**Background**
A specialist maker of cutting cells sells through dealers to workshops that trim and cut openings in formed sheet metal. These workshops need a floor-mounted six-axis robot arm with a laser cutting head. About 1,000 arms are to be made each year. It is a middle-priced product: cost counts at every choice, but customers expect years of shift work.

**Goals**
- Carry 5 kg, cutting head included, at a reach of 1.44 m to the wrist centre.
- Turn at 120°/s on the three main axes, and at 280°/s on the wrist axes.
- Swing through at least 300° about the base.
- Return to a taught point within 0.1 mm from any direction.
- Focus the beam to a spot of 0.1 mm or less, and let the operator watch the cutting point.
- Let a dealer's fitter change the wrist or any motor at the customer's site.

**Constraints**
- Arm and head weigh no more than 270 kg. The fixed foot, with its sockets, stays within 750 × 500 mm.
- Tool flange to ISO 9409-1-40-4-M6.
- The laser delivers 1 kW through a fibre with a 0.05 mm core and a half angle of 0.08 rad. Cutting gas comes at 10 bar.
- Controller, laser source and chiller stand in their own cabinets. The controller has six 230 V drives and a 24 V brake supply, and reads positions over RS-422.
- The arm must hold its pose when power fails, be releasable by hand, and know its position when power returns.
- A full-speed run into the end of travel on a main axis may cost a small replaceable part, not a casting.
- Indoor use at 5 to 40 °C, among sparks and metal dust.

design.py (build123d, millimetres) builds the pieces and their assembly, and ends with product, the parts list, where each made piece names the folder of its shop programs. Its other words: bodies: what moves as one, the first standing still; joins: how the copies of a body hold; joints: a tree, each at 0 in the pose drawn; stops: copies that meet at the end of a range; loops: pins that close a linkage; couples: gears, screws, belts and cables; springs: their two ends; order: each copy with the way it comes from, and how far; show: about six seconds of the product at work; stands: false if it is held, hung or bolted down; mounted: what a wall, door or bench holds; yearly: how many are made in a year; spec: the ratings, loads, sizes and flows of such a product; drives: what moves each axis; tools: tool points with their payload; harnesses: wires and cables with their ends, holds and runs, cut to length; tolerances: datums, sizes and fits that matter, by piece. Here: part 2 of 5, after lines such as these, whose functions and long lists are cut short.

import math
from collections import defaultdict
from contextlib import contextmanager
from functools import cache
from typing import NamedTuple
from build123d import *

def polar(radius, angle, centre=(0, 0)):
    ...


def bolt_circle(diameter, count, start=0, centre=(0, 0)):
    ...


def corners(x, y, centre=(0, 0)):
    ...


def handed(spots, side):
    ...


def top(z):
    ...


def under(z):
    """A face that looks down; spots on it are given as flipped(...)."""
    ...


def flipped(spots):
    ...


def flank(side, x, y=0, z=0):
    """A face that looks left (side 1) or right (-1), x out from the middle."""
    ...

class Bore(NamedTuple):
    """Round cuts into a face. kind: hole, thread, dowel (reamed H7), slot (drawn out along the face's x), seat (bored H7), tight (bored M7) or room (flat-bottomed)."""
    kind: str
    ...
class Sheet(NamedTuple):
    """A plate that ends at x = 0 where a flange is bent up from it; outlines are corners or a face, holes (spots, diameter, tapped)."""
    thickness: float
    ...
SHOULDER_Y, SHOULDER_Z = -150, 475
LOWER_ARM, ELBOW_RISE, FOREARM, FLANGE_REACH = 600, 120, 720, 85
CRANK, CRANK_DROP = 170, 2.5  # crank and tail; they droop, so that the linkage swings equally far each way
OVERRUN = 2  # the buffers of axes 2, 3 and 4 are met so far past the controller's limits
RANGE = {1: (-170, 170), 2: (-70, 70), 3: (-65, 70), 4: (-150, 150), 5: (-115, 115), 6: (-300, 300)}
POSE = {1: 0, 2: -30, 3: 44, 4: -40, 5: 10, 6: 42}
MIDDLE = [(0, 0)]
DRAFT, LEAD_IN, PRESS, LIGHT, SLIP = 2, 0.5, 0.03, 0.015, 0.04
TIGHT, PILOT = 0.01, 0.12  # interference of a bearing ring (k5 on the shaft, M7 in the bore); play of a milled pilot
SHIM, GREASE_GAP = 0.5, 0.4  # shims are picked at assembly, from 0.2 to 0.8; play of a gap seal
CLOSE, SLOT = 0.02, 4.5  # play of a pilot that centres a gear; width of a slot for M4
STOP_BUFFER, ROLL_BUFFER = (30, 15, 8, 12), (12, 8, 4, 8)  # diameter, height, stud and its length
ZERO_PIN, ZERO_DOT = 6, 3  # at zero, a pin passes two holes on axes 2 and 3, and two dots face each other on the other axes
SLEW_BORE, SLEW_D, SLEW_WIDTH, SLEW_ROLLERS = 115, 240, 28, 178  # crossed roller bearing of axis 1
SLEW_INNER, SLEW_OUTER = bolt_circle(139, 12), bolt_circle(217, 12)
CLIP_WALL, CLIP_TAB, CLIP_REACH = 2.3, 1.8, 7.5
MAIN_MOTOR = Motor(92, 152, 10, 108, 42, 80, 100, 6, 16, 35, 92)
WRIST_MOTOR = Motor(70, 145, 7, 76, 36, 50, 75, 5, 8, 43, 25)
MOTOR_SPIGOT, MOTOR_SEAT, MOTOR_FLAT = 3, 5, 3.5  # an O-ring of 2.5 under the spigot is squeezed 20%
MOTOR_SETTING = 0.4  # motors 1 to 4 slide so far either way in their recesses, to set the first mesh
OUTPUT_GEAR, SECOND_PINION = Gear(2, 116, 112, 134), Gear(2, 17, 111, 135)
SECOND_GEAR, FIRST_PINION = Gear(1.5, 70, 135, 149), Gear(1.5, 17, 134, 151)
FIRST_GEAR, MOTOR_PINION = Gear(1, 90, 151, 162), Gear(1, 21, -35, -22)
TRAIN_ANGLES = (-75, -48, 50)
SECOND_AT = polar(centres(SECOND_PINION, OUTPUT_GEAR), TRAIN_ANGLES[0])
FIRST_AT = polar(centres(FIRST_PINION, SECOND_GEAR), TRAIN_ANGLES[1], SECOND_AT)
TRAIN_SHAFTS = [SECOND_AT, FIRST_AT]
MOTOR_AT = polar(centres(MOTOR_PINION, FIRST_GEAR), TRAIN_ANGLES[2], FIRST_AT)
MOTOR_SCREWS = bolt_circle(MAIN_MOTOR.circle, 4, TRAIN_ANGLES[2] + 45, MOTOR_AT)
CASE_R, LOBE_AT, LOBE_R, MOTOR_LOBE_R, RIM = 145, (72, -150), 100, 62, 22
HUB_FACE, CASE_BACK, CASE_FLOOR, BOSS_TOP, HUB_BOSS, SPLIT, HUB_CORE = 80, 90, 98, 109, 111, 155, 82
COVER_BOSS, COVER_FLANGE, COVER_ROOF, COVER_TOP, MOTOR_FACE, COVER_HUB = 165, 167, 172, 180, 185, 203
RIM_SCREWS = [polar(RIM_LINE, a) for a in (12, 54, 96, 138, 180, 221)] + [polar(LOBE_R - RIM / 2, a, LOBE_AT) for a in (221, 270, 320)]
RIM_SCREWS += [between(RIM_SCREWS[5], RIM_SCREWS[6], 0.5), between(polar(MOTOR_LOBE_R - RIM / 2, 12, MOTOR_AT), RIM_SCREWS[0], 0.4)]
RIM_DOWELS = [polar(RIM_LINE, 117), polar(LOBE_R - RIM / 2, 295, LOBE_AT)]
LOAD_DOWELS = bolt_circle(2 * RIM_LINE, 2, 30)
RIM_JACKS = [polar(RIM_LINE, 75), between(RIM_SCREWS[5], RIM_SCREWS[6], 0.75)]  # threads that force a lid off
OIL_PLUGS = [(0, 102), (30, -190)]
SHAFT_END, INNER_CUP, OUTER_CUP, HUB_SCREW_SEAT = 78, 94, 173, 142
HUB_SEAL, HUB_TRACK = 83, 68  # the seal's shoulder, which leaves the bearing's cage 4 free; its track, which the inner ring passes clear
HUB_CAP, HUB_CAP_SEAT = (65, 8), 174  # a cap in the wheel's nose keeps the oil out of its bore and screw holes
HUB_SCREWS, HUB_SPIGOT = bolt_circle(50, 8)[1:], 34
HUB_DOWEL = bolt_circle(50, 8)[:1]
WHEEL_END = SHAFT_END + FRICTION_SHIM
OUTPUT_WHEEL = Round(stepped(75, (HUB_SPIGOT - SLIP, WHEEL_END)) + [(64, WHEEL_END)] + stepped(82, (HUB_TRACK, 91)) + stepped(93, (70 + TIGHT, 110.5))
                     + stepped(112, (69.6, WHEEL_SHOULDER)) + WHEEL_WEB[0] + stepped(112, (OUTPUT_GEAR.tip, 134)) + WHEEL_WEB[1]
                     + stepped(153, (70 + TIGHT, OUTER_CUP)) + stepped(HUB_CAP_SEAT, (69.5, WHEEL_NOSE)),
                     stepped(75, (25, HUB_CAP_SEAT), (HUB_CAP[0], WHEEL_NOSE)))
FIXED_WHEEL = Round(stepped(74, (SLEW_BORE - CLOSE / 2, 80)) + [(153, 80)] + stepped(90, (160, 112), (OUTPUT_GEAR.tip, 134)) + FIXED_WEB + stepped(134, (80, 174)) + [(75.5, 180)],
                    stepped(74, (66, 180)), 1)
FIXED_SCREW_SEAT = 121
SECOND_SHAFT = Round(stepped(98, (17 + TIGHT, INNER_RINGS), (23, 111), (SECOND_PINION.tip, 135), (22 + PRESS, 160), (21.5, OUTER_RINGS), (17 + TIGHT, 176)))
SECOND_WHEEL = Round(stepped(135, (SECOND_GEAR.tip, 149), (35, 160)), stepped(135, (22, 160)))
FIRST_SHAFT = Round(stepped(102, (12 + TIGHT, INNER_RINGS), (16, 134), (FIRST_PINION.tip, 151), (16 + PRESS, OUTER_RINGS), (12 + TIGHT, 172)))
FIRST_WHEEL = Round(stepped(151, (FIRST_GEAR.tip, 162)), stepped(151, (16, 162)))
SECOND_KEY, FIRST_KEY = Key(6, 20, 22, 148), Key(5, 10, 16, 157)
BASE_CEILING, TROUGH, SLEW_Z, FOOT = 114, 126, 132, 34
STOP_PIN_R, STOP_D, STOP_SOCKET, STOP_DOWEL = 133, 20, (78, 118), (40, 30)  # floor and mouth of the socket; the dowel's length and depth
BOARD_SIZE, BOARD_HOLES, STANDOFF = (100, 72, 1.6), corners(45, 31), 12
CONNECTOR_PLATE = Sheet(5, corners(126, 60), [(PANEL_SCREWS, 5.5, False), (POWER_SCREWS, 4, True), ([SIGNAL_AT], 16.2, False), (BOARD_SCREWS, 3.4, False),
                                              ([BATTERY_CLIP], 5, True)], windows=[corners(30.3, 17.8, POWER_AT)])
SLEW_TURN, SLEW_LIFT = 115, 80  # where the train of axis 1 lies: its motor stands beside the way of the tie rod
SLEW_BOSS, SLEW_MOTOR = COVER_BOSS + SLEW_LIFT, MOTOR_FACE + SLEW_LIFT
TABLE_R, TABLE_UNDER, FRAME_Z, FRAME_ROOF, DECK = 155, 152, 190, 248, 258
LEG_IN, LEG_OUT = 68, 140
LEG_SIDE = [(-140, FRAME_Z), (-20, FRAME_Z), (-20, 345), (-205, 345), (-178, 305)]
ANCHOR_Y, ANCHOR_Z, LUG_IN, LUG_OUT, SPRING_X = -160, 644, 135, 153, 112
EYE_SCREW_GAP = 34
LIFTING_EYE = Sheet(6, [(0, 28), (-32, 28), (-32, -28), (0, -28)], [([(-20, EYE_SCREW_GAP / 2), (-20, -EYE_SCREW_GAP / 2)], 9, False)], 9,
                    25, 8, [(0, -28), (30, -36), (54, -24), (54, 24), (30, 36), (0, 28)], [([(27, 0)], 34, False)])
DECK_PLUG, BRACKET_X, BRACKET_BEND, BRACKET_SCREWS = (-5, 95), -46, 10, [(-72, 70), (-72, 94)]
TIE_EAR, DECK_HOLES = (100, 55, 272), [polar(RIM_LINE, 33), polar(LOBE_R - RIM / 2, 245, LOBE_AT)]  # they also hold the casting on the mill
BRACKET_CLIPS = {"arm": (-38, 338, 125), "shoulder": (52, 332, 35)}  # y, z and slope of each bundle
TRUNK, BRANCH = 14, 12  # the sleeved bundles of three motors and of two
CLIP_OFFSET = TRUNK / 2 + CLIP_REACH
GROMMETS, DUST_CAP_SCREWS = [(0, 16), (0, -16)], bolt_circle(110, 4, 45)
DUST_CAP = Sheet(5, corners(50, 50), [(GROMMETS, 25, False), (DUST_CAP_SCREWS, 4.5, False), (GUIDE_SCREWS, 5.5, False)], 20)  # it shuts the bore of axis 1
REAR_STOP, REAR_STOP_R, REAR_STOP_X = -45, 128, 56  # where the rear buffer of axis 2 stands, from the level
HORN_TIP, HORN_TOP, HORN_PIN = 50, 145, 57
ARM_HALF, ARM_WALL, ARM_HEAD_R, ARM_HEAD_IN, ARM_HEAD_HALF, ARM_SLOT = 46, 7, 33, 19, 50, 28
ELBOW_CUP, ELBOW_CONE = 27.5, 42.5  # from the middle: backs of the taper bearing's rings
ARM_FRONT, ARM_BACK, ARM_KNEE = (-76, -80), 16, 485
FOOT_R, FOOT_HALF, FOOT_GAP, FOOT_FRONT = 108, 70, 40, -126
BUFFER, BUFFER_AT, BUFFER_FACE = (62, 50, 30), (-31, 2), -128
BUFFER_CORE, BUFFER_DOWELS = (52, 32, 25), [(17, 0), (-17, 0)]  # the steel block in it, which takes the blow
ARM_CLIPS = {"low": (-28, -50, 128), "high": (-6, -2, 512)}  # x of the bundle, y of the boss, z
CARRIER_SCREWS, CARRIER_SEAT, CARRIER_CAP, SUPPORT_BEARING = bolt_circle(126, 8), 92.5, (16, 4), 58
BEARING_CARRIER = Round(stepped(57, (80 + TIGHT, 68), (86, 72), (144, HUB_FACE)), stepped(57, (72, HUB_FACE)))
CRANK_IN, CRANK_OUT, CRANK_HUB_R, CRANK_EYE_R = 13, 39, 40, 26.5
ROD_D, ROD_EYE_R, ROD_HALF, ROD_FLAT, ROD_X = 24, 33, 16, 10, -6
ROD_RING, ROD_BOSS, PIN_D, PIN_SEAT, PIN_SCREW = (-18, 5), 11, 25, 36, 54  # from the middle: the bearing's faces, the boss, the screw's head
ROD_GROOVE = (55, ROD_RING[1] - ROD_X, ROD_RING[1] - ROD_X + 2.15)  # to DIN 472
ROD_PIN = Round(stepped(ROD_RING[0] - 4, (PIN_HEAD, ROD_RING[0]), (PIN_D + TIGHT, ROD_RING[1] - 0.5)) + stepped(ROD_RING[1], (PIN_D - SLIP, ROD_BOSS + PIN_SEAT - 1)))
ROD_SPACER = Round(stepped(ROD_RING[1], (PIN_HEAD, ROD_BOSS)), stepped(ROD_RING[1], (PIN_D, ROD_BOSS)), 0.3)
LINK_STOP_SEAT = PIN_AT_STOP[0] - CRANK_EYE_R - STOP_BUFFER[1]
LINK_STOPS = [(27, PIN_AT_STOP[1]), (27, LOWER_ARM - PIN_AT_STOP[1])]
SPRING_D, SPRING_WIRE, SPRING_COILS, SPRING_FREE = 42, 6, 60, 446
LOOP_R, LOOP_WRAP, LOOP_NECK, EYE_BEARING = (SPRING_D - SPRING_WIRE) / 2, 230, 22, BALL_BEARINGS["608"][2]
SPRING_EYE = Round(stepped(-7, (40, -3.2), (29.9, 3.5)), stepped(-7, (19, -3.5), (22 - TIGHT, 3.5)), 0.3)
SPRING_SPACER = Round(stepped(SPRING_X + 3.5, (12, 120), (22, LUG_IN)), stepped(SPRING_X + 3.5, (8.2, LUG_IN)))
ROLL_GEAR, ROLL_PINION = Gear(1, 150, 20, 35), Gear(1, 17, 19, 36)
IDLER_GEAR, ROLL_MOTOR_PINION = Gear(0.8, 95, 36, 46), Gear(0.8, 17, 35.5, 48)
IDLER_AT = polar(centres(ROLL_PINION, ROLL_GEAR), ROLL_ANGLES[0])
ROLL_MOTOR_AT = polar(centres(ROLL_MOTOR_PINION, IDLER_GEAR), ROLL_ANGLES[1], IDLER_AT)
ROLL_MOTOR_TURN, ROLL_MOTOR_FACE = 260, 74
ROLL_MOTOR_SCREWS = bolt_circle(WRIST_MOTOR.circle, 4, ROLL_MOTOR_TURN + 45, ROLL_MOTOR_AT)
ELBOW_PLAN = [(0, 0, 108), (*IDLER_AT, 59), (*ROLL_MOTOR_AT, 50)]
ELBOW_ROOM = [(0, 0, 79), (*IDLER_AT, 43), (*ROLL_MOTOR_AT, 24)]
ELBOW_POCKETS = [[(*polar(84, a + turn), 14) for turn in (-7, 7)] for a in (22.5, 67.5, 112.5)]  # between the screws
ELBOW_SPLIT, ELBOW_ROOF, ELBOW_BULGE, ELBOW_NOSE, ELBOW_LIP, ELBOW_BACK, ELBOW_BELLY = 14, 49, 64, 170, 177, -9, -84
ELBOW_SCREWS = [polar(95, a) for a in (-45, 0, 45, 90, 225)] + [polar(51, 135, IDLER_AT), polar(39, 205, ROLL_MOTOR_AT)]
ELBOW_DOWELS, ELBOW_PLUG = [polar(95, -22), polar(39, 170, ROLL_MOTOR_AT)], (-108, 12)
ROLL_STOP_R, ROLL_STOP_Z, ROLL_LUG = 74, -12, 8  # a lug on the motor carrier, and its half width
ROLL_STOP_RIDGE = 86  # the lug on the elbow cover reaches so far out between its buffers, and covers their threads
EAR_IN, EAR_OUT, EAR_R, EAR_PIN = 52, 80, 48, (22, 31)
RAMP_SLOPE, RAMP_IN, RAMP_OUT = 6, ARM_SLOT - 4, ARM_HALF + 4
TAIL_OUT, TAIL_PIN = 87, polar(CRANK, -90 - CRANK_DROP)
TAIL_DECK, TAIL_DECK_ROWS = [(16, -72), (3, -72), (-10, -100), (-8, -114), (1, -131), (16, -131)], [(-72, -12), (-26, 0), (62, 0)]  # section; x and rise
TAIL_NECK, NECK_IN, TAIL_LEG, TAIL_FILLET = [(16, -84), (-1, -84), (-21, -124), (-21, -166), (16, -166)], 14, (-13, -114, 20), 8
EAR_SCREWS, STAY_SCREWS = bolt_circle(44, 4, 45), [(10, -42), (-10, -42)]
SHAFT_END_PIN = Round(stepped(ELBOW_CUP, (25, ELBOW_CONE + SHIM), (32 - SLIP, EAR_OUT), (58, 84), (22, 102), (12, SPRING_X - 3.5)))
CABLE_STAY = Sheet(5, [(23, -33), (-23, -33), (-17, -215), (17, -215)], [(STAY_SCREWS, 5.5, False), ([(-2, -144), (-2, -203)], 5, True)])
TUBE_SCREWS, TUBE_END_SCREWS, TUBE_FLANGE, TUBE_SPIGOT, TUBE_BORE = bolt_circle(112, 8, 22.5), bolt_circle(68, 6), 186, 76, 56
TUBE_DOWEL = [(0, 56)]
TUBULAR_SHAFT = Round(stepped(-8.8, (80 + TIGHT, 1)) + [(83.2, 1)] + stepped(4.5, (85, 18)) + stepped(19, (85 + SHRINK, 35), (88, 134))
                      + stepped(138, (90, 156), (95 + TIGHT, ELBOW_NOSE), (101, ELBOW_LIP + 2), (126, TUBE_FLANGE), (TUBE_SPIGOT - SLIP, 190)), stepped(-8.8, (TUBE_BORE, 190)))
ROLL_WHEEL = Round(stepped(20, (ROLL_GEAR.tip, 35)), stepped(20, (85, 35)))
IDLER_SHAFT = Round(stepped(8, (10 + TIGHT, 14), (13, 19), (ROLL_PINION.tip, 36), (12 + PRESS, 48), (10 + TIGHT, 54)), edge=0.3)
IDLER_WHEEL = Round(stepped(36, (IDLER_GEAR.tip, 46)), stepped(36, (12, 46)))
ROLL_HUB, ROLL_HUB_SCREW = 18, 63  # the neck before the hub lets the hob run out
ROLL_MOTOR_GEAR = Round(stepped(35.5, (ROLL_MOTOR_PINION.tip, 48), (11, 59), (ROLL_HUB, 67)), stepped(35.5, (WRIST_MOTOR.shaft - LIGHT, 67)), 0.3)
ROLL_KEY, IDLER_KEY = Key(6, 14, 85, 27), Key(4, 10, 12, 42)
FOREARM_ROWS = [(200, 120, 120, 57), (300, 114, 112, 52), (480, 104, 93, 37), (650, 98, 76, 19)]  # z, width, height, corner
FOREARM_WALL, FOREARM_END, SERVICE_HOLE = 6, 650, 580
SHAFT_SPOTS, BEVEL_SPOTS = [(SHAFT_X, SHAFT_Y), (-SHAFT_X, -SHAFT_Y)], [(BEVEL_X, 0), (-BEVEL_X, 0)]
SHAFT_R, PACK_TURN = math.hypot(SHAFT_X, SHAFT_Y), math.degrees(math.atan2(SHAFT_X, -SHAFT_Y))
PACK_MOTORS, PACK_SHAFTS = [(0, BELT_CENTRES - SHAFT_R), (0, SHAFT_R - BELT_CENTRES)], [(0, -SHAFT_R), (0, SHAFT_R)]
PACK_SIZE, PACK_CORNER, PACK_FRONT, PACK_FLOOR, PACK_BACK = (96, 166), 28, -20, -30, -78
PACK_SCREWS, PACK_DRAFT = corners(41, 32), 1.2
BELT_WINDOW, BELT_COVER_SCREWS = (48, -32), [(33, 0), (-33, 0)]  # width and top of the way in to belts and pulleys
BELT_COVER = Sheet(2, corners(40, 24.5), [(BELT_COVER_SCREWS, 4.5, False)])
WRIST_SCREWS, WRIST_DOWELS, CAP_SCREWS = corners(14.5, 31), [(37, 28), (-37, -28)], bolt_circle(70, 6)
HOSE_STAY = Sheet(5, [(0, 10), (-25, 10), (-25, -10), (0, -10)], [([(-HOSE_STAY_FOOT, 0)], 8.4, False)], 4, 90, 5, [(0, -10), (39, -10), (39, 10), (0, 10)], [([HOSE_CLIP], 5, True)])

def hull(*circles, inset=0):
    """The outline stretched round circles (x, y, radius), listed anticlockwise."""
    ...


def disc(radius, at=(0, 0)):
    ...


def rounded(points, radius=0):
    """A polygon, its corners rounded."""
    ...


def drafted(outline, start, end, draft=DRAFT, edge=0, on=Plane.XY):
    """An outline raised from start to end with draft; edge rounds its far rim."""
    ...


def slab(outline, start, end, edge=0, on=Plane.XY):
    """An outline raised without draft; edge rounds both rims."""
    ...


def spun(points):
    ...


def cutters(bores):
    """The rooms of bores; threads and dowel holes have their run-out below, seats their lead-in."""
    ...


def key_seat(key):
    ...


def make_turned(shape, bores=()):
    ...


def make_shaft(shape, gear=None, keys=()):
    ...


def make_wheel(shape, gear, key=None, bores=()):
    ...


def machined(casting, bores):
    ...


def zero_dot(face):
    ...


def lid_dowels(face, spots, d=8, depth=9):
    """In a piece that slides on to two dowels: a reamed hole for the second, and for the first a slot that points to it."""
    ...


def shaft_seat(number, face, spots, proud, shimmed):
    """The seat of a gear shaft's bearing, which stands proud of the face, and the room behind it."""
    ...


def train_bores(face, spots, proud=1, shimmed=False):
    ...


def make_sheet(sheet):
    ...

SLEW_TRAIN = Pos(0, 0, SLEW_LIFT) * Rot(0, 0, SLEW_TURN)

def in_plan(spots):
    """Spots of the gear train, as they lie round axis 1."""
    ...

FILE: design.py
def make_connector_plate():
    return make_sheet(CONNECTOR_PLATE)


def make_measurement_board():
    with BuildPart() as board:
        with BuildSketch():
            Rectangle(*BOARD_SIZE[:2])
            with Locations(*BOARD_HOLES):
                Circle(1.6, mode=Mode.SUBTRACT)
        extrude(amount=BOARD_SIZE[2])
    return board.part


def case_plan(radius=CASE_R, inset=0):
    return hull((0, 0, radius), (*LOBE_AT, LOBE_R), (*MOTOR_AT, MOTOR_LOBE_R), inset=inset)


TABLE_LOW, TABLE_TOP, TABLE_SEAT = TABLE_UNDER - SLEW_LIFT, FRAME_Z - SLEW_LIFT, SLEW_Z + SLEW_WIDTH - SLEW_LIFT
TABLE_PIN, TABLE_SCREW_SEAT, TABLE_SEAL = polar(STOP_PIN_R, 270 - SLEW_TURN), 94, 94
TURNTABLE_BORES = [
    Bore("seat", under(TABLE_LOW), MIDDLE, SLEW_D + CLOSE, TABLE_SEAT - TABLE_LOW, 170),  # finished to suit its ring
    Bore("room", under(TABLE_SEAT), MIDDLE, 192, 2, 170),
    Bore("thread", under(TABLE_SEAT), flipped(SLEW_OUTER), 8, 18),
    Bore("room", under(TABLE_LOW), flipped(RIM_SCREWS + RIM_JACKS), 14, TABLE_SCREW_SEAT - TABLE_LOW),
    Bore("tight", under(TABLE_LOW), flipped([TABLE_PIN]), STOP_D, STOP_DOWEL[1]),
    Bore("hole", under(TABLE_SCREW_SEAT), flipped(RIM_SCREWS), 9, 20),
    Bore("dowel", top(TABLE_TOP), RIM_DOWELS, 8, 12),
    Bore("tight", top(TABLE_TOP), MIDDLE, 190, TABLE_TOP - TABLE_SEAL, 170),
    Bore("room", top(TABLE_SEAL), MIDDLE, 176, 13, 120),
    *train_bores(top(TABLE_TOP), TRAIN_SHAFTS, 0)]
TURNTABLE_HOLES = [Bore("thread", top(TABLE_TOP), RIM_JACKS, 8, 19), zero_dot(Plane(Rot(0, 0, -SLEW_TURN) * flank(-1, TABLE_R - 0.8, 0, TABLE_LOW + 5).location))]


@cache
def turntable_casting():
    with BuildPart() as table:
        add(drafted(case_plan(TABLE_R), TABLE_TOP, TABLE_LOW, 1.5))
        add(drafted(disc(87), TABLE_TOP, TABLE_LOW), mode=Mode.SUBTRACT)
        add(drafted(hull((58, -182, 36), (116, -150, 30)), TABLE_LOW, TABLE_TOP - 22, 3, 6), mode=Mode.SUBTRACT)
    return table.part


def make_turntable():
    return machined(turntable_casting(), TURNTABLE_BORES + TURNTABLE_HOLES)


FIXED_WHEEL_BORES = [Bore("room", top(FIXED_SCREW_SEAT + 2), SLEW_INNER, 16, 2), Bore("hole", top(FIXED_SCREW_SEAT), SLEW_INNER, 9, 42)]
OUTPUT_WHEEL_BORES = [Bore("room", top(HUB_CAP_SEAT), HUB_SCREWS, 14, HUB_CAP_SEAT - HUB_SCREW_SEAT), Bore("hole", under(WHEEL_END), flipped(HUB_SCREWS), 9, 65),
                      Bore("dowel", under(WHEEL_END), HUB_DOWEL, 10, 12)]


def make_fixed_wheel():
    return make_wheel(FIXED_WHEEL, OUTPUT_GEAR, bores=FIXED_WHEEL_BORES)


def make_output_wheel():
    return make_wheel(OUTPUT_WHEEL, OUTPUT_GEAR, bores=OUTPUT_WHEEL_BORES)


def make_second_shaft():
    return make_shaft(SECOND_SHAFT, SECOND_PINION, [SECOND_KEY])


def make_second_wheel():
    return make_wheel(SECOND_WHEEL, SECOND_GEAR, SECOND_KEY)


def make_first_shaft():
    return make_shaft(FIRST_SHAFT, FIRST_PINION, [FIRST_KEY])


def make_first_wheel():
    return make_wheel(FIRST_WHEEL, FIRST_GEAR, FIRST_KEY)


# ================================================================ shoulder
def cheek(side, x):
    return flank(side, x, SHOULDER_Y, SHOULDER_Z)


def case_bores(side):
    rim = cheek(side, SPLIT)
    return [Bore("tight", cheek(side, HUB_BOSS), MIDDLE, 100, HUB_BOSS - INNER_CUP, HUB_CORE),
            Bore("tight", cheek(side, INNER_CUP), MIDDLE, 90, INNER_CUP - HUB_SEAL, HUB_CORE),
            Bore("room", cheek(side, HUB_SEAL), MIDDLE, 86, HUB_SEAL - HUB_FACE + 3, HUB_CORE),
            *train_bores(cheek(side, BOSS_TOP), handed(TRAIN_SHAFTS, side)),
            Bore("thread", rim, handed(RIM_SCREWS, side), 8, 16),
            Bore("dowel", rim, handed(RIM_DOWELS, side), 8, 12),
            *[Bore("dowel", rim, LOAD_DOWELS, 10, 12)] * (side > 0)]


AXIS_2 = Pos(0, SHOULDER_Y, SHOULDER_Z)
REAR_STOP_SEAT = AXIS_2 * Rot(REAR_STOP, 0, 0) * Pos(REAR_STOP_X, REAR_STOP_R, -STOP_BUFFER[1])
FRAME_BORES = case_bores(1) + case_bores(-1) + [
    Bore("seat", cheek(1, HUB_BOSS), CARRIER_SCREWS, CARRIER_CAP[0], HUB_BOSS - CARRIER_SEAT),
    Bore("hole", cheek(1, CARRIER_SEAT), CARRIER_SCREWS, 9, CARRIER_SEAT - HUB_FACE + 4),  # wide, so that the carrier finds its own place
    Bore("thread", under(FRAME_Z), flipped(in_plan(RIM_SCREWS)), 8, 17),
    *lid_dowels(under(FRAME_Z), flipped(in_plan(RIM_DOWELS))),
    Bore("tight", under(SLEW_BOSS), MIDDLE, 100, 11, 86),
    *train_bores(under(SLEW_BOSS), flipped(in_plan(TRAIN_SHAFTS)), shimmed=True),
    Bore("room", top(SLEW_MOTOR), in_plan([MOTOR_AT]), 32, 22),
    Bore("seat", top(SLEW_MOTOR), in_plan([MOTOR_AT]), MAIN_MOTOR.spigot + 2 * MOTOR_SETTING, MOTOR_SEAT),
    Bore("thread", top(SLEW_MOTOR), in_plan(MOTOR_SCREWS), 6, 12),
    Bore("thread", top(SLEW_MOTOR), [DECK_PLUG], 12, 21, pitch=1.5),
    Bore("thread", top(SLEW_MOTOR), BRACKET_SCREWS, 6, 9)]
FRAME_HOLES = [Bore("hole", top(DECK), in_plan(DECK_HOLES), 8, DECK - FRAME_Z + 3)] + [bore for side in (1, -1) for bore in (
    Bore("hole", flank(side, *TIE_EAR), MIDDLE, 7, 12),
    Bore("thread", flank(side, LUG_OUT, ANCHOR_Y, ANCHOR_Z), [(-EYE_SCREW_GAP / 2, 0), (0, 0), (EYE_SCREW_GAP / 2, 0)], 8, LUG_OUT - LUG_IN + 3))]
FRAME_JIG_HOLES = [Bore("thread", Plane(REAR_STOP_SEAT), MIDDLE, 8, 14), Bore("dowel", top(SHOULDER_Z + HORN_TOP), [(-HORN_PIN, SHOULDER_Y)], ZERO_PIN, 13),
                   Bore("thread", top(SLEW_MOTOR), DUST_CAP_SCREWS, 4, 7.2)]


def motor_pad(motor, at, turn):
    return Pos(*at) * Rot(0, 0, turn) * rounded(corners(motor.frame / 2 + 1, motor.frame / 2 + 1), motor.frame / 6)

@cache
def frame_casting():
    left = cheek(1, 0)
    with BuildPart() as case:
        add(drafted(case_plan(), SPLIT, CASE_BACK, 1.5, 26, left))
        add([drafted(disc(78), CASE_FLOOR, HUB_FACE, 15, on=left), drafted(disc(34, SECOND_AT), CASE_FLOOR, CASE_BACK - 3, 15, on=left)])
        add(slab(rounded([(-42, -45), (42, -45), (28, 16), (-28, 16)], 10), LUG_IN, LUG_OUT, on=flank(1, 0, ANCHOR_Y, ANCHOR_Z)))
    with BuildPart() as case_room:
        add(drafted(case_plan(inset=RIM), SPLIT + 1, CASE_FLOOR, 1.5, 8, left))
        for radius, spot, end in ((76, (0, 0), HUB_BOSS), (32, SECOND_AT, BOSS_TOP), (25, FIRST_AT, BOSS_TOP)):
            add(drafted(disc(radius, spot), CASE_FLOOR - 1, end, 5, on=left), mode=Mode.SUBTRACT)
        add(slab(disc(HUB_CORE / 2), HUB_FACE - 1, SPLIT, on=left))
    with BuildPart() as leg:
        add(slab(rounded(LEG_SIDE), LEG_IN, LEG_OUT, on=flank(1, 0)))
        fillet([e for e in leg.edges() if e.center().Y < -150 and FRAME_Z + 1 < e.center().Z < 340], 8)
        add(slab(disc(140), 0, CASE_BACK + 4, on=left), mode=Mode.SUBTRACT)
    with BuildPart() as slew_room:
        add(drafted(case_plan(inset=RIM), TABLE_TOP - 1, FRAME_ROOF - SLEW_LIFT, 1.5, 8, Plane(SLEW_TRAIN)))
        for radius, spot in zip((60, 38, 32, 60), in_plan([(0, 0), SECOND_AT, FIRST_AT, MOTOR_AT])):
            add(slab(disc(radius, spot), SLEW_BOSS, DECK), mode=Mode.SUBTRACT)
        add([case.part, case.part.mirror(Plane.YZ)], mode=Mode.SUBTRACT)
        add(slab(disc(43), FRAME_Z, DECK + 10))
    with BuildPart() as frame:
        add(drafted(case_plan(TABLE_R), TABLE_TOP, DECK - SLEW_LIFT, 3, 10, Plane(SLEW_TRAIN)))
        add(drafted(case_plan(inset=-9), COVER_TOP, SPLIT - 1, on=left), mode=Mode.SUBTRACT)  # room for the left cover
        add(drafted(motor_pad(MAIN_MOTOR, MOTOR_AT, TRAIN_ANGLES[2]), TABLE_TOP + 10, MOTOR_FACE, 1, on=Plane(SLEW_TRAIN)))
        add(drafted(disc(66), DECK - 1, SLEW_MOTOR, 15))
        add([drafted(disc(r, spot), DECK - 1, SLEW_MOTOR - 0.5, 15) for r, spot in zip((38, 32), in_plan([SECOND_AT, FIRST_AT]))])
        add([drafted(disc(13, DECK_PLUG), DECK - 1, SLEW_MOTOR), drafted(hull(*((*spot, 13) for spot in BRACKET_SCREWS)), DECK - 1, SLEW_MOTOR)])
        add([case.part, case.part.mirror(Plane.YZ), leg.part, leg.part.mirror(Plane.YZ)])
        add([slab(hull((0, 0, 11), (0, -12, 12)), -10, 0, on=flank(side, *TIE_EAR)) for side in (1, -1)])
        # The side of the arm's buffer lands flat on the right ledge; the left one carries the rear buffer
        landing = AXIS_2 * Rot(RANGE[2][1] + OVERRUN, 0, 0) * Pos(0, BUFFER_FACE, BUFFER_AT[1] - BUFFER[1] / 2) * Rot(-DRAFT, 0, 0)
        add(landing * slab(rounded([(-6, 0), (-40, 0), (-40, -28), (-6, -28)], 2), -CASE_BACK - 2, -26, on=flank(1, 0)))
        add(REAR_STOP_SEAT * slab(rounded([(-15, 0), (15, 0), (10, -26), (-19, -26)], 2), -15, CASE_FLOOR - 1 - REAR_STOP_X, on=flank(1, 0)))
        horn = rounded([(-HORN_TIP, HORN_TOP), (-122, HORN_TOP), (-122, 128), (-93, 112), (-76, 134), (-HORN_TIP, 134)], 3)
        add(AXIS_2 * slab(horn, -16, 9, 2, Plane.XZ))
        add([case_room.part, case_room.part.mirror(Plane.YZ), slew_room.part], mode=Mode.SUBTRACT)
    return frame.part


def make_shoulder_frame():
    return machined(frame_casting(), FRAME_BORES + FRAME_HOLES + FRAME_JIG_HOLES)


def cover_bores(side):
    def inner(kind, z, spots, *sizes):
        return Bore(kind, under(z), flipped(handed(spots, side)), *sizes)

    def outer(kind, z, spots, *sizes):
        return Bore(kind, top(z), handed(spots, side), *sizes)

    # The taper bearing's cup slides in its seat, so that the cover lifts off it and the shim can be changed.
    return [inner("seat", SPLIT + 3, MIDDLE, 100, OUTER_CUP + SHIM - SPLIT - 3, 86), *lid_dowels(under(SPLIT), flipped(handed(RIM_DOWELS, side))),
            *train_bores(under(COVER_BOSS), flipped(handed(TRAIN_SHAFTS, side)), shimmed=True),
            inner("hole", SPLIT, RIM_SCREWS, 9, 13), outer("room", MOTOR_FACE, RIM_SCREWS, 18, MOTOR_FACE - COVER_FLANGE), outer("room", MOTOR_FACE, [MOTOR_AT], 32, 22),
            outer("seat", MOTOR_FACE, [MOTOR_AT], MAIN_MOTOR.spigot + 2 * MOTOR_SETTING, MOTOR_SEAT), outer("thread", MOTOR_FACE, MOTOR_SCREWS, 6, 12),
            outer("thread", MOTOR_FACE, OIL_PLUGS, 12, 16, 0, 1.5), inner("thread", SPLIT, RIM_JACKS, 8, 28),
            *[inner("dowel", SPLIT, LOAD_DOWELS, 10, 13), outer("room", MOTOR_FACE, LOAD_DOWELS, 14, MOTOR_FACE - COVER_FLANGE)] * (side > 0)]


@cache
def cover_casting(side):
    if side < 0:
        return mirror(cover_casting(1), Plane.YZ)
    with BuildPart() as room:
        add(drafted(case_plan(inset=RIM), SPLIT - 1, COVER_ROOF, 3, 6))
        add(drafted(disc(60), COVER_TOP, SPLIT + 3, 4), mode=Mode.SUBTRACT)
        add([drafted(disc(r, spot), COVER_TOP, COVER_BOSS, 4) for r, spot in ((39, SECOND_AT), (33, FIRST_AT), (60, MOTOR_AT))], mode=Mode.SUBTRACT)
        add([Rot(0, 0, a) * drafted(rounded(corners(42, 4, (92, 0))), COVER_TOP, SPLIT + 6, 3) for a in (0, 60, 120, 180, 235)], mode=Mode.SUBTRACT)
        add(drafted(disc(46), SPLIT - 1, COVER_HUB - 14, 3, 12))  # room for the bearing's cage
    with BuildPart() as cover:
        add(drafted(case_plan(), SPLIT, COVER_FLANGE + 1, 3, 2))
        add(drafted(case_plan(inset=3.5), COVER_FLANGE, COVER_TOP, 30, 10))
        add(spun([(0, COVER_TOP - 1), (104, COVER_TOP - 1), (48, COVER_HUB - 9), (0, COVER_HUB - 9)]))
        add(drafted(disc(54), COVER_HUB - 13, COVER_HUB, 25, 4))
        add([drafted(disc(r, spot), COVER_TOP - 1, MOTOR_FACE - 0.5, 30) for r, spot in ((40, SECOND_AT), (33, FIRST_AT))])
        add(drafted(motor_pad(MAIN_MOTOR, MOTOR_AT, TRAIN_ANGLES[2]), SPLIT + 5, MOTOR_FACE, 1.5))
        add([drafted(disc(12, spot), COVER_TOP - 1, MOTOR_FACE) for spot in OIL_PLUGS])
        add(room.part, mode=Mode.SUBTRACT)
    return cover.part


def make_left_gear_cover():
    return machined(cover_casting(1), cover_bores(1))


def make_right_gear_cover():
    return machined(cover_casting(-1), cover_bores(-1))


def make_lifting_eye():
    return make_sheet(LIFTING_EYE)


def make_dust_cap():
    return make_sheet(DUST_CAP)


def clip_screw(y, z, slope, d=TRUNK):
    """On the harness bracket's flange: the screw of the clip whose bundle passes y, z."""
    y, z = polar(d / 2 + CLIP_REACH, slope - 90, (y, z))
    return (z - SLEW_MOTOR - BRACKET_BEND, y)


HARNESS_BRACKET = Sheet(5, [(0, 104), (-28, 104), (-28, 50), (0, 50)], [([(x - BRACKET_X + BRACKET_BEND, y) for x, y in BRACKET_SCREWS], 6.6, False)], 4, 90, 5,
                        [(0, 50), (14, 50), (48, -50), (88, -50), (88, 60), (36, 104), (0, 104)], [([clip_screw(*c) for c in BRACKET_CLIPS.values()], 5, True)])


def make_harness_bracket():
    return make_sheet(HARNESS_BRACKET)


# ================================================================ lower arm, linkage and springs
def front_face(y):
    return Plane((0, y, 0), (1, 0, 0), (0, -1, 0))


def rear_face(y):
    return Plane((0, y, 0), (1, 0, 0), (0, 1, 0))


ARM_HOLES = [Bore("hole", flank(side, x), handed(spots, side), 7, 32) for side in (1, -1)
             for x, spots in ((FOOT_HALF - 2, [polar(84, -50), polar(84, -130)]), (ARM_HALF, [(-8, LOWER_ARM - 42)]))]  # they hold the casting on the mill
LOWER_ARM_BORES = [
    Bore("tight", flank(1, FOOT_HALF), MIDDLE, 100, FOOT_HALF - SUPPORT_BEARING, 92),
    Bore("seat", flank(-1, SHAFT_END), MIDDLE, HUB_SPIGOT, 4),
    Bore("thread", flank(-1, SHAFT_END), HUB_SCREWS, 8, 28),
    Bore("dowel", flank(-1, SHAFT_END), HUB_DOWEL, 10, 12.2),
    *[Bore("tight", flank(side, ARM_HEAD_HALF, 0, LOWER_ARM), MIDDLE, 47, ARM_HEAD_HALF - ELBOW_CUP) for side in (1, -1)],
    *[Bore("room", flank(side, ARM_HEAD_HALF, 0, LOWER_ARM), MIDDLE, 42, ARM_HEAD_HALF - ELBOW_CUP + 3.5) for side in (1, -1)],  # for the cage, and for a puller's claws
    Bore("dowel", flank(-1, ARM_HALF), [(EAR_PIN[1], LOWER_ARM - EAR_PIN[0])], ZERO_PIN, 10),
    Bore("dowel", top(FOOT_R), [(-HORN_PIN, 0)], ZERO_PIN, 12),
    Bore("thread", front_face(BUFFER_FACE), [BUFFER_AT], 8, 21),
    Bore("dowel", front_face(BUFFER_FACE), [(BUFFER_AT[0] + x, BUFFER_AT[1]) for x, _ in BUFFER_DOWELS], 8, 12),
    Bore("thread", rear_face(LINK_STOP_SEAT), flipped(LINK_STOPS), 8, 14),
    Bore("thread", rear_face(ARM_CLIPS["low"][1]), [(ARM_CLIPS["low"][0] + CLIP_OFFSET, -ARM_CLIPS["low"][2])], 5, 11),
    Bore("thread", front_face(ARM_CLIPS["high"][1]), [(ARM_CLIPS["high"][0] + CLIP_OFFSET, ARM_CLIPS["high"][2])], 5, 11)]


@cache
def lower_arm_casting():
    side = flank(1, 0)
    knee, nape = (ARM_FRONT[1] + 20, ARM_KNEE - 10, 20), (ARM_BACK - 20, ARM_KNEE, 20)
    beam = (hull((ARM_FRONT[0] + 20, 60, 20), (ARM_BACK - 20, 60, 20), nape, knee) + hull(nape, (0, LOWER_ARM, ARM_HEAD_R), knee)).face()
    foot = hull((0, 0, FOOT_R), (FOOT_FRONT + 28, 56, 14), (FOOT_FRONT + 14, 30, 14), (FOOT_FRONT + 20, -36, 20))
    inside = ARM_HALF - ARM_WALL
    with BuildPart() as room:
        add(slab(rounded([(ARM_FRONT[0] + ARM_WALL, 60), (ARM_BACK - ARM_WALL, 60), (ARM_BACK - ARM_WALL, ARM_KNEE), (ARM_FRONT[1] + ARM_WALL + 2, ARM_KNEE - 10)], 8), -inside, inside, 5, side))
        add(slab(rounded([(-96, 66), (-96, -52), (-150, -52), (-150, -130), (130, -130), (130, 140), (-20, 140), (-20, 84)], 8), -FOOT_GAP, FOOT_GAP, 4, side))
        add(slab(rounded([(-110, ARM_KNEE + 8), (-60, ARM_KNEE + 8), (-60, 450), (8, 450), (8, 530), (60, 530), (60, 650), (-110, 650)], 6), -ARM_SLOT, ARM_SLOT, 4, side))
        add(drafted(disc(47), FOOT_HALF, 0, 1.5, on=side))
        x, y, z = ARM_CLIPS["low"]
        add(slab(rounded(corners(26, 11, (x, z)), 5), 0, 40, on=front_face(y)), mode=Mode.SUBTRACT)
        x, y, z = ARM_CLIPS["high"]
        add(slab(rounded(corners(20, 11, (x + 7, z)), 5), -16, 0, on=front_face(y)), mode=Mode.SUBTRACT)
        add([slab(disc(13, spot), -23, 0, on=rear_face(LINK_STOP_SEAT)) for spot in flipped(LINK_STOPS)], mode=Mode.SUBTRACT)
        add([drafted(disc(30, (0, LOWER_ARM)), way * (ARM_SLOT + 1), way * ARM_HEAD_IN, 15, on=side) for way in (1, -1)], mode=Mode.SUBTRACT)
    with BuildPart() as arm:
        for way in (1, -1):
            add(drafted(beam, 0, way * ARM_HALF, 1.2, 6, side))
            add(drafted(foot, 0, way * (FOOT_HALF - 2), 1.2, 7, side))
            add(drafted(rounded([(ARM_FRONT[0] - 6, 40), (0, 40), (0, 100), (ARM_FRONT[0] - 6, 100)], 6), 0, way * (ARM_HALF + 6), 1.2, 4, side))  # collar at the beam's root
            add(drafted(disc(ARM_HEAD_R - 2, (0, LOWER_ARM)), way * 30, way * ARM_HEAD_HALF, on=side))
        add([drafted(disc(62), 60, FOOT_HALF, 10, on=side), drafted(disc(48), -60, -SHAFT_END, 20, on=side)])
        add(slab(rounded(corners(BUFFER[0] / 2, BUFFER[1] / 2, BUFFER_AT), 4), -10, 0, on=front_face(BUFFER_FACE)))
        add([slab(rounded(corners(15, 16, (x - 2, -z)), 4), -6, 0, on=rear_face(LINK_STOP_SEAT)) for x, z in LINK_STOPS])
        add(room.part, mode=Mode.SUBTRACT)
        lug = rounded([(95, 0), (REAR_STOP_R + 15, 0), (REAR_STOP_R + 13, 18), (88, 52)], 3)  # it lands on the rear buffer
        add(Rot(REAR_STOP - RANGE[2][0] + OVERRUN, 0, 0) * drafted(lug, FOOT_GAP, FOOT_HALF - 3, 1, on=side))
    return arm.part


def make_lower_arm():
    return machined(lower_arm_casting(), LOWER_ARM_BORES + ARM_HOLES)


BUFFER_SCREW_SEAT = BUFFER_CORE[2] - 3
BUFFER_CORE_PLAN = corners(BUFFER_CORE[0] / 2, BUFFER_CORE[1] / 2)
BUFFER_CORE_BORES = [*lid_dowels(under(0), BUFFER_DOWELS, 8, 10), Bore("hole", under(0), MIDDLE, 8.5, BUFFER_CORE[2]), Bore("room", top(BUFFER_CORE[2]), MIDDLE, 14, 3)]


def make_buffer_core():
    return machined(slab(rounded(BUFFER_CORE_PLAN, 3), 0, BUFFER_CORE[2]), BUFFER_CORE_BORES)


def make_buffer():
    with BuildPart() as buffer:
        add(drafted(rounded(corners(BUFFER[0] / 2, BUFFER[1] / 2), 5), 0, BUFFER[2], edge=2))
        add([slab(rounded(BUFFER_CORE_PLAN, 3), 0, BUFFER_CORE[2]), drafted(disc(8), BUFFER[2], BUFFER_CORE[2])], mode=Mode.SUBTRACT)
    return buffer.part


CARRIER_BORES = [Bore("thread", top(HUB_FACE), CARRIER_SCREWS, 8, 11)]


def make_bearing_carrier():
    return make_turned(BEARING_CARRIER, CARRIER_BORES)


CRANK_BORES = [
    Bore("seat", top(SHAFT_END), MIDDLE, HUB_SPIGOT, 4), Bore("thread", top(SHAFT_END), HUB_SCREWS, 8, 28), Bore("dowel", top(SHAFT_END), HUB_DOWEL, 10, 12.2),
    Bore("room", top(PIN_SCREW + 1), [(CRANK, 0)], 16, 1), Bore("seat", under(ROD_BOSS), [(CRANK, 0)], PIN_D, PIN_SEAT), Bore("hole", under(ROD_BOSS + PIN_SEAT), [(CRANK, 0)], 9, 8)]


def link_eye(at, toward):
    """The eye of crank or tail, with the flat that lands on a buffer."""
    return Pos(*at) * Rot(0, 0, toward) * hull((0, 0, CRANK_EYE_R - 1), (CRANK_EYE_R - 4, -12, 4), (CRANK_EYE_R - 4, 12, 4))


@cache
def crank_casting():
    middle = (CRANK_IN + CRANK_OUT) / 2
    with BuildPart() as crank:
        for end in (CRANK_IN, CRANK_OUT):
            add(drafted(hull((0, 0, CRANK_HUB_R), (CRANK, 0, 14)), middle, end, 3, 3))
            add(drafted(link_eye((CRANK, 0), 180 - RANGE[3][1] - OVERRUN + CRANK_DROP), middle, end, 1.2))
        add([drafted(disc(34.5), CRANK_OUT - 1, SHAFT_END, 1.2), drafted(disc(22, (CRANK, 0)), CRANK_IN + 1, ROD_BOSS, 8), drafted(disc(21, (CRANK, 0)), CRANK_OUT - 1, PIN_SCREW + 1, 3, 3)])
        for start, end in ((CRANK_IN - 1, middle - 5), (CRANK_OUT + 1, middle + 5)):
            add(drafted(hull((58, 0, 14), (90, 0, 9)), start, end, 10, 4), mode=Mode.SUBTRACT)
        add(drafted(disc(18), CRANK_IN - 1, 46, 5, 6), mode=Mode.SUBTRACT)
    return crank.part


def make_crank():
    return machined(crank_casting(), CRANK_BORES)


ROD_EYES = [(0, 0), (0, LOWER_ARM)]
TIE_ROD_HOLES = [Bore("hole", top(ROD_HALF - 1), [(0, 47), (0, LOWER_ARM - 47)], 7, 2 * ROD_HALF)]  # they hold the casting on the mill
TIE_ROD_BORES = [Bore("room", top(ROD_HALF), ROD_EYES, 46, 2 * ROD_HALF + 0.5, 38), Bore("tight", top(ROD_HALF), ROD_EYES, 52, ROD_HALF + ROD_X - ROD_RING[0], 38)]


@cache
def tie_rod_casting():
    with BuildPart() as rod:
        add(slab(disc(ROD_D / 2), -25, 25 - LOWER_ARM, on=Plane.XZ) & slab(rounded(corners(20, LOWER_ARM)), -ROD_FLAT, ROD_FLAT))
        for way in (1, -1):
            add([drafted(disc(ROD_EYE_R, eye), 0, way * ROD_HALF, 3) for eye in ROD_EYES])
            add([drafted(hull((*eye, 20), (*hole, 13)), 0, way * (ROD_HALF - 1), 3, 3) for eye, hole in zip(ROD_EYES, TIE_ROD_HOLES[0].spots)])
        for way in (1, -1):
            add([drafted(disc(20, eye), way * ROD_HALF, 0, 3) for eye in ROD_EYES], mode=Mode.SUBTRACT)
    return rod.part


def make_tie_rod():
    groove, start, end = ROD_GROOVE
    with BuildPart() as rod:
        add(machined(tie_rod_casting(), TIE_ROD_BORES + TIE_ROD_HOLES))
        add([slab(disc(groove / 2, eye), start, end) for eye in ROD_EYES], mode=Mode.SUBTRACT)
    return rod.part


ROD_PIN_BORES = [Bore("thread", top(ROD_PIN.outside[-1][1]), MIDDLE, 8, 20)]


def make_rod_pin():
    return make_turned(ROD_PIN, ROD_PIN_BORES)


def make_rod_spacer():
    return make_turned(ROD_SPACER)


def make_spring_eye():
    return make_turned(SPRING_EYE)


def make_spring_spacer():
    return make_turned(SPRING_SPACER)


ELBOW_AT = polar(LOWER_ARM, 90 + POSE[2], (SHOULDER_Y, SHOULDER_Z))
SPRING_SPAN = math.dist(ELBOW_AT, (ANCHOR_Y, ANCHOR_Z))
SPRING_FITTED = SPRING_SPAN + 2 * LOOP_R


def make_balancing_spring():
    """The coil as a plain tube, and a loop at each end; the length is taken between the middles of the loops' wire."""
    with BuildPart() as spring:
        with BuildSketch(top(LOOP_R + LOOP_NECK)):
            Circle(SPRING_D / 2)
            Circle(SPRING_D / 2 - SPRING_WIRE, mode=Mode.SUBTRACT)
        extrude(amount=SPRING_SPAN - 2 * LOOP_NECK)
        for z, way in ((LOOP_R, 1), (LOOP_R + SPRING_SPAN, -1)):
            with BuildLine(Plane.XZ) as loop:
                Line((LOOP_R, z + way * (LOOP_NECK + 2)), (LOOP_R, z))
                CenterArc((0, z), LOOP_R, 0, -way * LOOP_WRAP)
            with BuildSketch(top(z + way * (LOOP_NECK + 2))):
                with Locations((LOOP_R, 0)):
                    Circle(SPRING_WIRE / 2 - 0.05)
            sweep(path=loop.line)
        Box(2 * SPRING_D, 2 * SPRING_D, SPRING_FITTED, align=(Align.CENTER, Align.CENTER, Align.MIN), mode=Mode.INTERSECT)
    return spring.part


# ================================================================ elbow and axis 4
def ear(side, x, z=0):
    return flank(side, x, -ELBOW_RISE, z)


def tail(side, x):
    return flank(side, x, TAIL_PIN[0] - ELBOW_RISE, TAIL_PIN[1])


# The seats of the two buffers of axis 4; each faces the motor carrier's lug as it stands at the end of its travel.
ROLL_STOP_SEATS = [Rot(0, 0, PACK_TURN + way * (RANGE[4][1] + OVERRUN)) * Pos(-way * ROLL_LUG, ROLL_STOP_R, ROLL_STOP_Z) * Rot(0, way * (90 + DRAFT), 0) * Pos(0, 0, -ROLL_BUFFER[1])
                   for way in (1, -1)]
BELLY_RAMP = Pos(0, ELBOW_BELLY, ELBOW_SPLIT + 2) * Rot(-RAMP_SLOPE, 0, 0)
ELBOW_DOT = zero_dot(front_face(-66.2).shift_origin((0, -66.2, ELBOW_LIP - 4)))
ELBOW_BORES = [
    Bore("room", top(ELBOW_LIP), MIDDLE, 124, ELBOW_LIP - ELBOW_NOSE, 100),
    Bore("tight", top(ELBOW_NOSE), MIDDLE, 120, 13, 100),
    Bore("tight", top(ELBOW_NOSE - 13), MIDDLE, 110, 14, 100),
    Bore("room", top(ROLL_MOTOR_FACE), [ROLL_MOTOR_AT], 20, 27),
    Bore("seat", top(ROLL_MOTOR_FACE), [ROLL_MOTOR_AT], WRIST_MOTOR.spigot + 2 * MOTOR_SETTING, MOTOR_SEAT),
    Bore("thread", top(ROLL_MOTOR_FACE), ROLL_MOTOR_SCREWS, 5, 11),
    *shaft_seat("6900", under(ELBOW_ROOF), flipped([IDLER_AT]), 1, False),
    Bore("thread", under(ELBOW_SPLIT), flipped(ELBOW_SCREWS), 6, 15),
    Bore("dowel", under(ELBOW_SPLIT), flipped(ELBOW_DOWELS), 6, 9),
    *[Bore("seat", ear(side, EAR_OUT), MIDDLE, 32, EAR_OUT - EAR_IN + 1) for side in (1, -1)],
    *[Bore("thread", ear(side, EAR_OUT), EAR_SCREWS, 6, 18) for side in (1, -1)],
    Bore("thread", ear(-1, EAR_OUT), STAY_SCREWS, 5, 13),
    Bore("dowel", ear(-1, EAR_OUT), [EAR_PIN], ZERO_PIN, EAR_OUT - EAR_IN + 1),
    Bore("seat", tail(-1, -ROD_BOSS), MIDDLE, PIN_D, PIN_SEAT),
    Bore("room", tail(1, TAIL_OUT), MIDDLE, 16, TAIL_OUT - PIN_SCREW),
    Bore("hole", tail(1, PIN_SCREW), MIDDLE, 9, 8)]


def below_belly():
    return slab(rounded(corners(150, 50, (0, ELBOW_BELLY - 50))), -100, 200)

@cache
def elbow_casting():
    side = ear(1, 0)
    with BuildPart() as saddle:
        add(slab(hull((0, 0, EAR_R), (-4, -42, 16), (20, -42, 12), (100, 30, 14), (100, 135, 16)), 2 - EAR_OUT, EAR_OUT - 2, 6, side))
        add(drafted(rounded([(-90, -190), (90, -190), (90, -115), (66, 4), (-66, 4), (-90, -115)]), -70, ELBOW_NOSE, 1), mode=Mode.INTERSECT)
        add(slab(rounded(corners(60, 60, (ELBOW_RISE + ELBOW_BELLY + 56, ELBOW_SPLIT - 57)), TAIL_FILLET), -100, 100, on=side), mode=Mode.SUBTRACT)
    with BuildPart() as housing:
        add(drafted(hull(*ELBOW_PLAN), ELBOW_SPLIT, ELBOW_BULGE, 4, 24))
        add(below_belly(), mode=Mode.SUBTRACT)
        with BuildSketch(Plane.XZ) as barrel:
            Polygon((0, 52), (78, 52), (78, ELBOW_BULGE - 2), (70, ELBOW_BULGE + 6), (66, ELBOW_LIP), (0, ELBOW_LIP), align=None)
            fillet(barrel.vertices().sort_by_distance((70, ELBOW_BULGE + 6))[0], 12)
        revolve(axis=Axis.Z)
        add(drafted(motor_pad(WRIST_MOTOR, ROLL_MOTOR_AT, ROLL_MOTOR_TURN), 30, ROLL_MOTOR_FACE, 1))
        add(drafted(disc(30, IDLER_AT), 45, ELBOW_BULGE + 4, 5, 3))
        add(drafted(disc(20, polar(66, 112)), 55, 160, 7, 6))  # rib along the barrel
        add(saddle.part)
        add([slab(disc(30), EAR_IN + 4, EAR_OUT, on=side), slab(hull((0, 0, 30), (-10, -42, 7), (10, -42, 7)), -EAR_IN - 4, -EAR_OUT, on=side)])
        add([slab(hull((-6, 0, 39), (*TAIL_PIN, 29)), EAR_IN + 0.5, EAR_OUT - 2.5, 4, side), slab(hull((-6.5, -71, 34), (*TAIL_PIN, 28)), EAR_IN + 8, TAIL_OUT, 4, side)])  # the tail
        add(slab(link_eye(TAIL_PIN, 90 - RANGE[3][0] + OVERRUN), ROD_BOSS, EAR_IN + 8, 1, side))
        add(slab(rounded(corners(EAR_IN, 50, (0, ELBOW_BELLY - 50)), 3), -80, 200), mode=Mode.SUBTRACT)
        ramp = BELLY_RAMP * slab(rounded([(RAMP_IN, 0), (RAMP_OUT, 0), (RAMP_OUT + 1, -20), (RAMP_IN - 1, -20)], 3), 0, ELBOW_NOSE)
        add([ramp, ramp.mirror(Plane.YZ)], mode=Mode.SUBTRACT)
        add(slab(hull((-6, 0, 39), TAIL_LEG), -EAR_IN - 0.5, 2.5 - EAR_OUT, 4, side))
        loft([side.offset(x) * Pos(rise, 0) * rounded(TAIL_DECK, 4) for x, rise in TAIL_DECK_ROWS], ruled=True)
        add(slab(rounded(TAIL_NECK, 4), NECK_IN, EAR_IN + 9, on=side))
        root = (NECK_IN - TAIL_FILLET, TAIL_DECK[-1][1] - TAIL_FILLET)  # the fillet between deck and neck
        add(slab((rounded(corners(6, 6, (root[0] + 6, root[1] + 6))) - disc(TAIL_FILLET + 0.3, root)).face(), ELBOW_RISE - 15, ELBOW_RISE - 2, on=Plane.XZ))
        add([drafted(hull(*ELBOW_ROOM), ELBOW_SPLIT - 1, ELBOW_ROOF, 1.5, 3), slab(disc(50), ELBOW_SPLIT, ELBOW_LIP)], mode=Mode.SUBTRACT)
        add([drafted(hull(*pocket), ELBOW_SPLIT - 1, ELBOW_ROOF - 4, edge=3) for pocket in ELBOW_POCKETS], mode=Mode.SUBTRACT)
        add(slab(disc(60), 68, 134, 8), mode=Mode.SUBTRACT)
    return housing.part


def make_elbow_housing():
    return machined(elbow_casting(), ELBOW_BORES + [ELBOW_DOT])


ELBOW_COVER_BORES = [
    Bore("tight", top(ELBOW_SPLIT), MIDDLE, 105, 10, 92), *shaft_seat("6900", top(ELBOW_SPLIT), [IDLER_AT], 0, True),
    *lid_dowels(top(ELBOW_SPLIT), ELBOW_DOWELS[::-1], 6, 8), Bore("hole", top(ELBOW_SPLIT), ELBOW_SCREWS, 6.6, 14),
    Bore("tight", under(ELBOW_BACK), MIDDLE, 100, 10 + SHIM, 92), Bore("room", under(ELBOW_BACK), flipped(ELBOW_SCREWS), 12, 10)]
ELBOW_COVER_HOLES = [Bore("thread", under(ELBOW_BACK), flipped([ELBOW_PLUG]), 12, 27, pitch=1.5), *(Bore("thread", Plane(seat), MIDDLE, 4, 9.5) for seat in ROLL_STOP_SEATS)]


@cache
def elbow_cover_casting():
    with BuildPart() as cover:
        add(drafted(hull(*ELBOW_PLAN), ELBOW_SPLIT, ELBOW_BACK + 5, 4, 8))
        add([drafted(disc(r, spot), ELBOW_BACK + 6, ELBOW_BACK, 15) for r, spot in ((62, (0, 0)), (14, ELBOW_PLUG))])
        add(drafted(rounded(corners(200, 120, (0, ELBOW_BELLY + 120))), ELBOW_SPLIT, ELBOW_BACK - 1), mode=Mode.INTERSECT)
        add(drafted(disc(47.5), ELBOW_BACK, ELBOW_SPLIT), mode=Mode.SUBTRACT)
        root = [(seat * Pos(-way * 10, y)).position for seat, way in zip(ROLL_STOP_SEATS, (1, -1)) for y in (-8 * way, 8 * way)]
        plan = [(p.X, p.Y) for p in root]
        add(drafted(rounded([*plan[:2], polar(ROLL_STOP_RIDGE, PACK_TURN - 90), *plan[2:]], 1.5), root[0].Z, ROLL_STOP_Z - 6.5))  # the lug between the buffers
    return cover.part


def make_elbow_cover():
    return machined(elbow_cover_casting(), ELBOW_COVER_BORES + ELBOW_COVER_HOLES)


SHAFT_END_BORES = [Bore("hole", top(84), EAR_SCREWS, 6.6, 5), Bore("thread", top(SPRING_X - 3.5), MIDDLE, 8, 21)]
TUBULAR_SHAFT_BORES = [Bore("hole", top(TUBE_FLANGE), TUBE_SCREWS, 6.6, 8), Bore("dowel", top(TUBE_FLANGE), TUBE_DOWEL, 6, 8),
                       Bore("thread", under(-8.8), flipped(bolt_circle(68, 6, PACK_TURN)), 5, 12)]
TUBE_DOT = zero_dot(front_face(-63).shift_origin((0, -63, TUBE_FLANGE - 3.5)))
ROLL_WHEEL_BORES = [Bore("thread", under(ROLL_GEAR.start), bolt_circle(116, 2, 90), 6, 17)]  # for a puller


def make_shaft_end():
    return make_turned(SHAFT_END_PIN, SHAFT_END_BORES)


def make_tubular_shaft():
    with BuildPart() as shaft:
        add(make_turned(TUBULAR_SHAFT, TUBULAR_SHAFT_BORES + [TUBE_DOT]))
        add(key_seat(ROLL_KEY), mode=Mode.SUBTRACT)
    return shaft.part


def make_roll_wheel():
    return make_wheel(ROLL_WHEEL, ROLL_GEAR, ROLL_KEY, ROLL_WHEEL_BORES)


def make_idler_shaft():
    return make_shaft(IDLER_SHAFT, ROLL_PINION, [IDLER_KEY])


def make_idler_wheel():
    return make_wheel(IDLER_WHEEL, IDLER_GEAR, IDLER_KEY)


ROLL_PINION_BORES = [Bore("thread", flank(1, ROLL_HUB / 2, 0, ROLL_HUB_SCREW), MIDDLE, 4, 7)]


def make_roll_pinion():
    return make_wheel(ROLL_MOTOR_GEAR, ROLL_MOTOR_PINION, bores=ROLL_PINION_BORES)


def make_cable_stay():
    return make_sheet(CABLE_STAY)


def make_hose_stay():
    return make_sheet(HOSE_STAY)


# ================================================================ forearm and wrist
SERVICE_FACE = 40
FOREARM_BORES = [
    Bore("seat", under(TUBE_FLANGE), MIDDLE, TUBE_SPIGOT, 5, 68), Bore("thread", under(TUBE_FLANGE), flipped(TUBE_SCREWS), 6, 15), Bore("dowel", under(TUBE_FLANGE), flipped(TUBE_DOWEL), 6, 9),
    Bore("thread", top(FOREARM_END), WRIST_SCREWS, 5, 13), *lid_dowels(top(FOREARM_END), WRIST_DOWELS, 5, 7),
    *[Bore("room", face, [spot], 24, 5) for face, spot in ((rear_face(SERVICE_FACE + 5), (0, -SERVICE_HOLE)), (front_face(-SERVICE_FACE - 5), (0, SERVICE_HOLE)))],
    *[Bore("hole", face, [spot], 18, 8) for face, spot in ((rear_face(SERVICE_FACE), (0, -SERVICE_HOLE)), (front_face(-SERVICE_FACE), (0, SERVICE_HOLE)))]]


def forearm_section(z, width, height, corner):
    """A rounded box whose sides lean in from the parting at y = 0."""
    x, y = width / 2, height / 2
    lean = x - y * math.tan(math.radians(1.5))
    face = rounded([(x, 0), (lean, y), (-lean, y), (-x, 0), (-lean, -y), (lean, -y)])
    return Pos(0, 0, z) * face.fillet_2d(corner, [v for v in face.vertices() if abs(v.Y) > 1])


def forearm_core(wall, start, end):
    stations = [start] + [row[0] for row in FOREARM_ROWS[1:-1]] + [end]
    with BuildPart() as core:
        loft([forearm_section(z, w - 2 * wall, h - 2 * wall, r - wall) for z, (_, w, h, r) in zip(stations, FOREARM_ROWS)])
    return core.part


@cache
def forearm_outside():
    with BuildPart() as tube:
        loft([forearm_section(*row) for row in FOREARM_ROWS])
        add(spun([(0, TUBE_FLANGE), (63, TUBE_FLANGE), (63, 206), (54, 218), (0, 218)]))
    return tube.part


@cache
def forearm_room(past=1):
    with BuildPart() as room:
        add(forearm_core(FOREARM_WALL, 210, FOREARM_END - 18))
        add(slab(disc(34), TUBE_FLANGE - past, 220))
        add(slab(hull(*((*spot, 10.5) for spot in SHAFT_SPOTS)), FOREARM_END - 30, FOREARM_END + past))
        add(slab(hull((-18, 0, 15), (18, 0, 15)), FOREARM_END - 30, FOREARM_END + past))
    return room.part


def make_forearm():
    with BuildPart() as forearm:
        add(forearm_outside())
        add(forearm_room(), mode=Mode.SUBTRACT)
        add(cutters(FOREARM_BORES), mode=Mode.SUBTRACT)
    return forearm.part


MOTOR_CARRIER_BORES = [
    Bore("hole", under(PACK_FLOOR), flipped(PACK_SHAFTS), 17, 29), Bore("tight", under(PACK_FLOOR), flipped(PACK_SHAFTS), 22, 6, 17),
    Bore("hole", top(ELBOW_BACK), TUBE_END_SCREWS, 5.5, 22), Bore("room", under(PACK_FLOOR - 1), flipped(TUBE_END_SCREWS), 10, 2),
    Bore("thread", under(PACK_BACK), flipped(PACK_SCREWS), 4, 12)]
BELT_COVER_SEAT = Pos(PACK_SIZE[0] / 2, 0, PACK_BACK) * Rot(0, -PACK_DRAFT, 0) * flank(1, 0, 0, 25).location
BELT_COVER_THREADS = [Bore("thread", Plane(BELT_COVER_SEAT), BELT_COVER_SCREWS, 4, 9.5)]


def belt_window():
    return drafted(rounded(corners(20, BELT_WINDOW[0] / 2, (40, 0))), PACK_BACK, BELT_WINDOW[1], 1.5, 2)


@cache
def motor_carrier_casting():
    with BuildPart() as carrier:
        add(drafted(rounded(corners(PACK_SIZE[0] / 2, PACK_SIZE[1] / 2), PACK_CORNER), PACK_BACK, PACK_FRONT, PACK_DRAFT, 8))
        root = ROLL_LUG + (ROLL_STOP_Z - PACK_FLOOR) * math.tan(math.radians(DRAFT))
        add(drafted(rounded(corners(root, 7.5, (0, ROLL_STOP_R - 0.5)), 1.5), PACK_FLOOR, ROLL_STOP_Z + 6))
        add(drafted(disc(44), PACK_FRONT - 8, ELBOW_BACK, 3))
        add(slab(disc((TUBE_BORE - PILOT) / 2), ELBOW_BACK, ELBOW_BACK + 3))
        add(drafted(hull((0, 0, 43), (0, 56, 20), (0, 0, 43), (0, -56, 20)), PACK_BACK - 1, PACK_FLOOR, 1.5, 2.5), mode=Mode.SUBTRACT)
        add(belt_window(), mode=Mode.SUBTRACT)
    return carrier.part


def make_motor_carrier():
    return machined(motor_carrier_casting(), MOTOR_CARRIER_BORES + BELT_COVER_THREADS)


def make_belt_cover():
    return make_sheet(BELT_COVER)
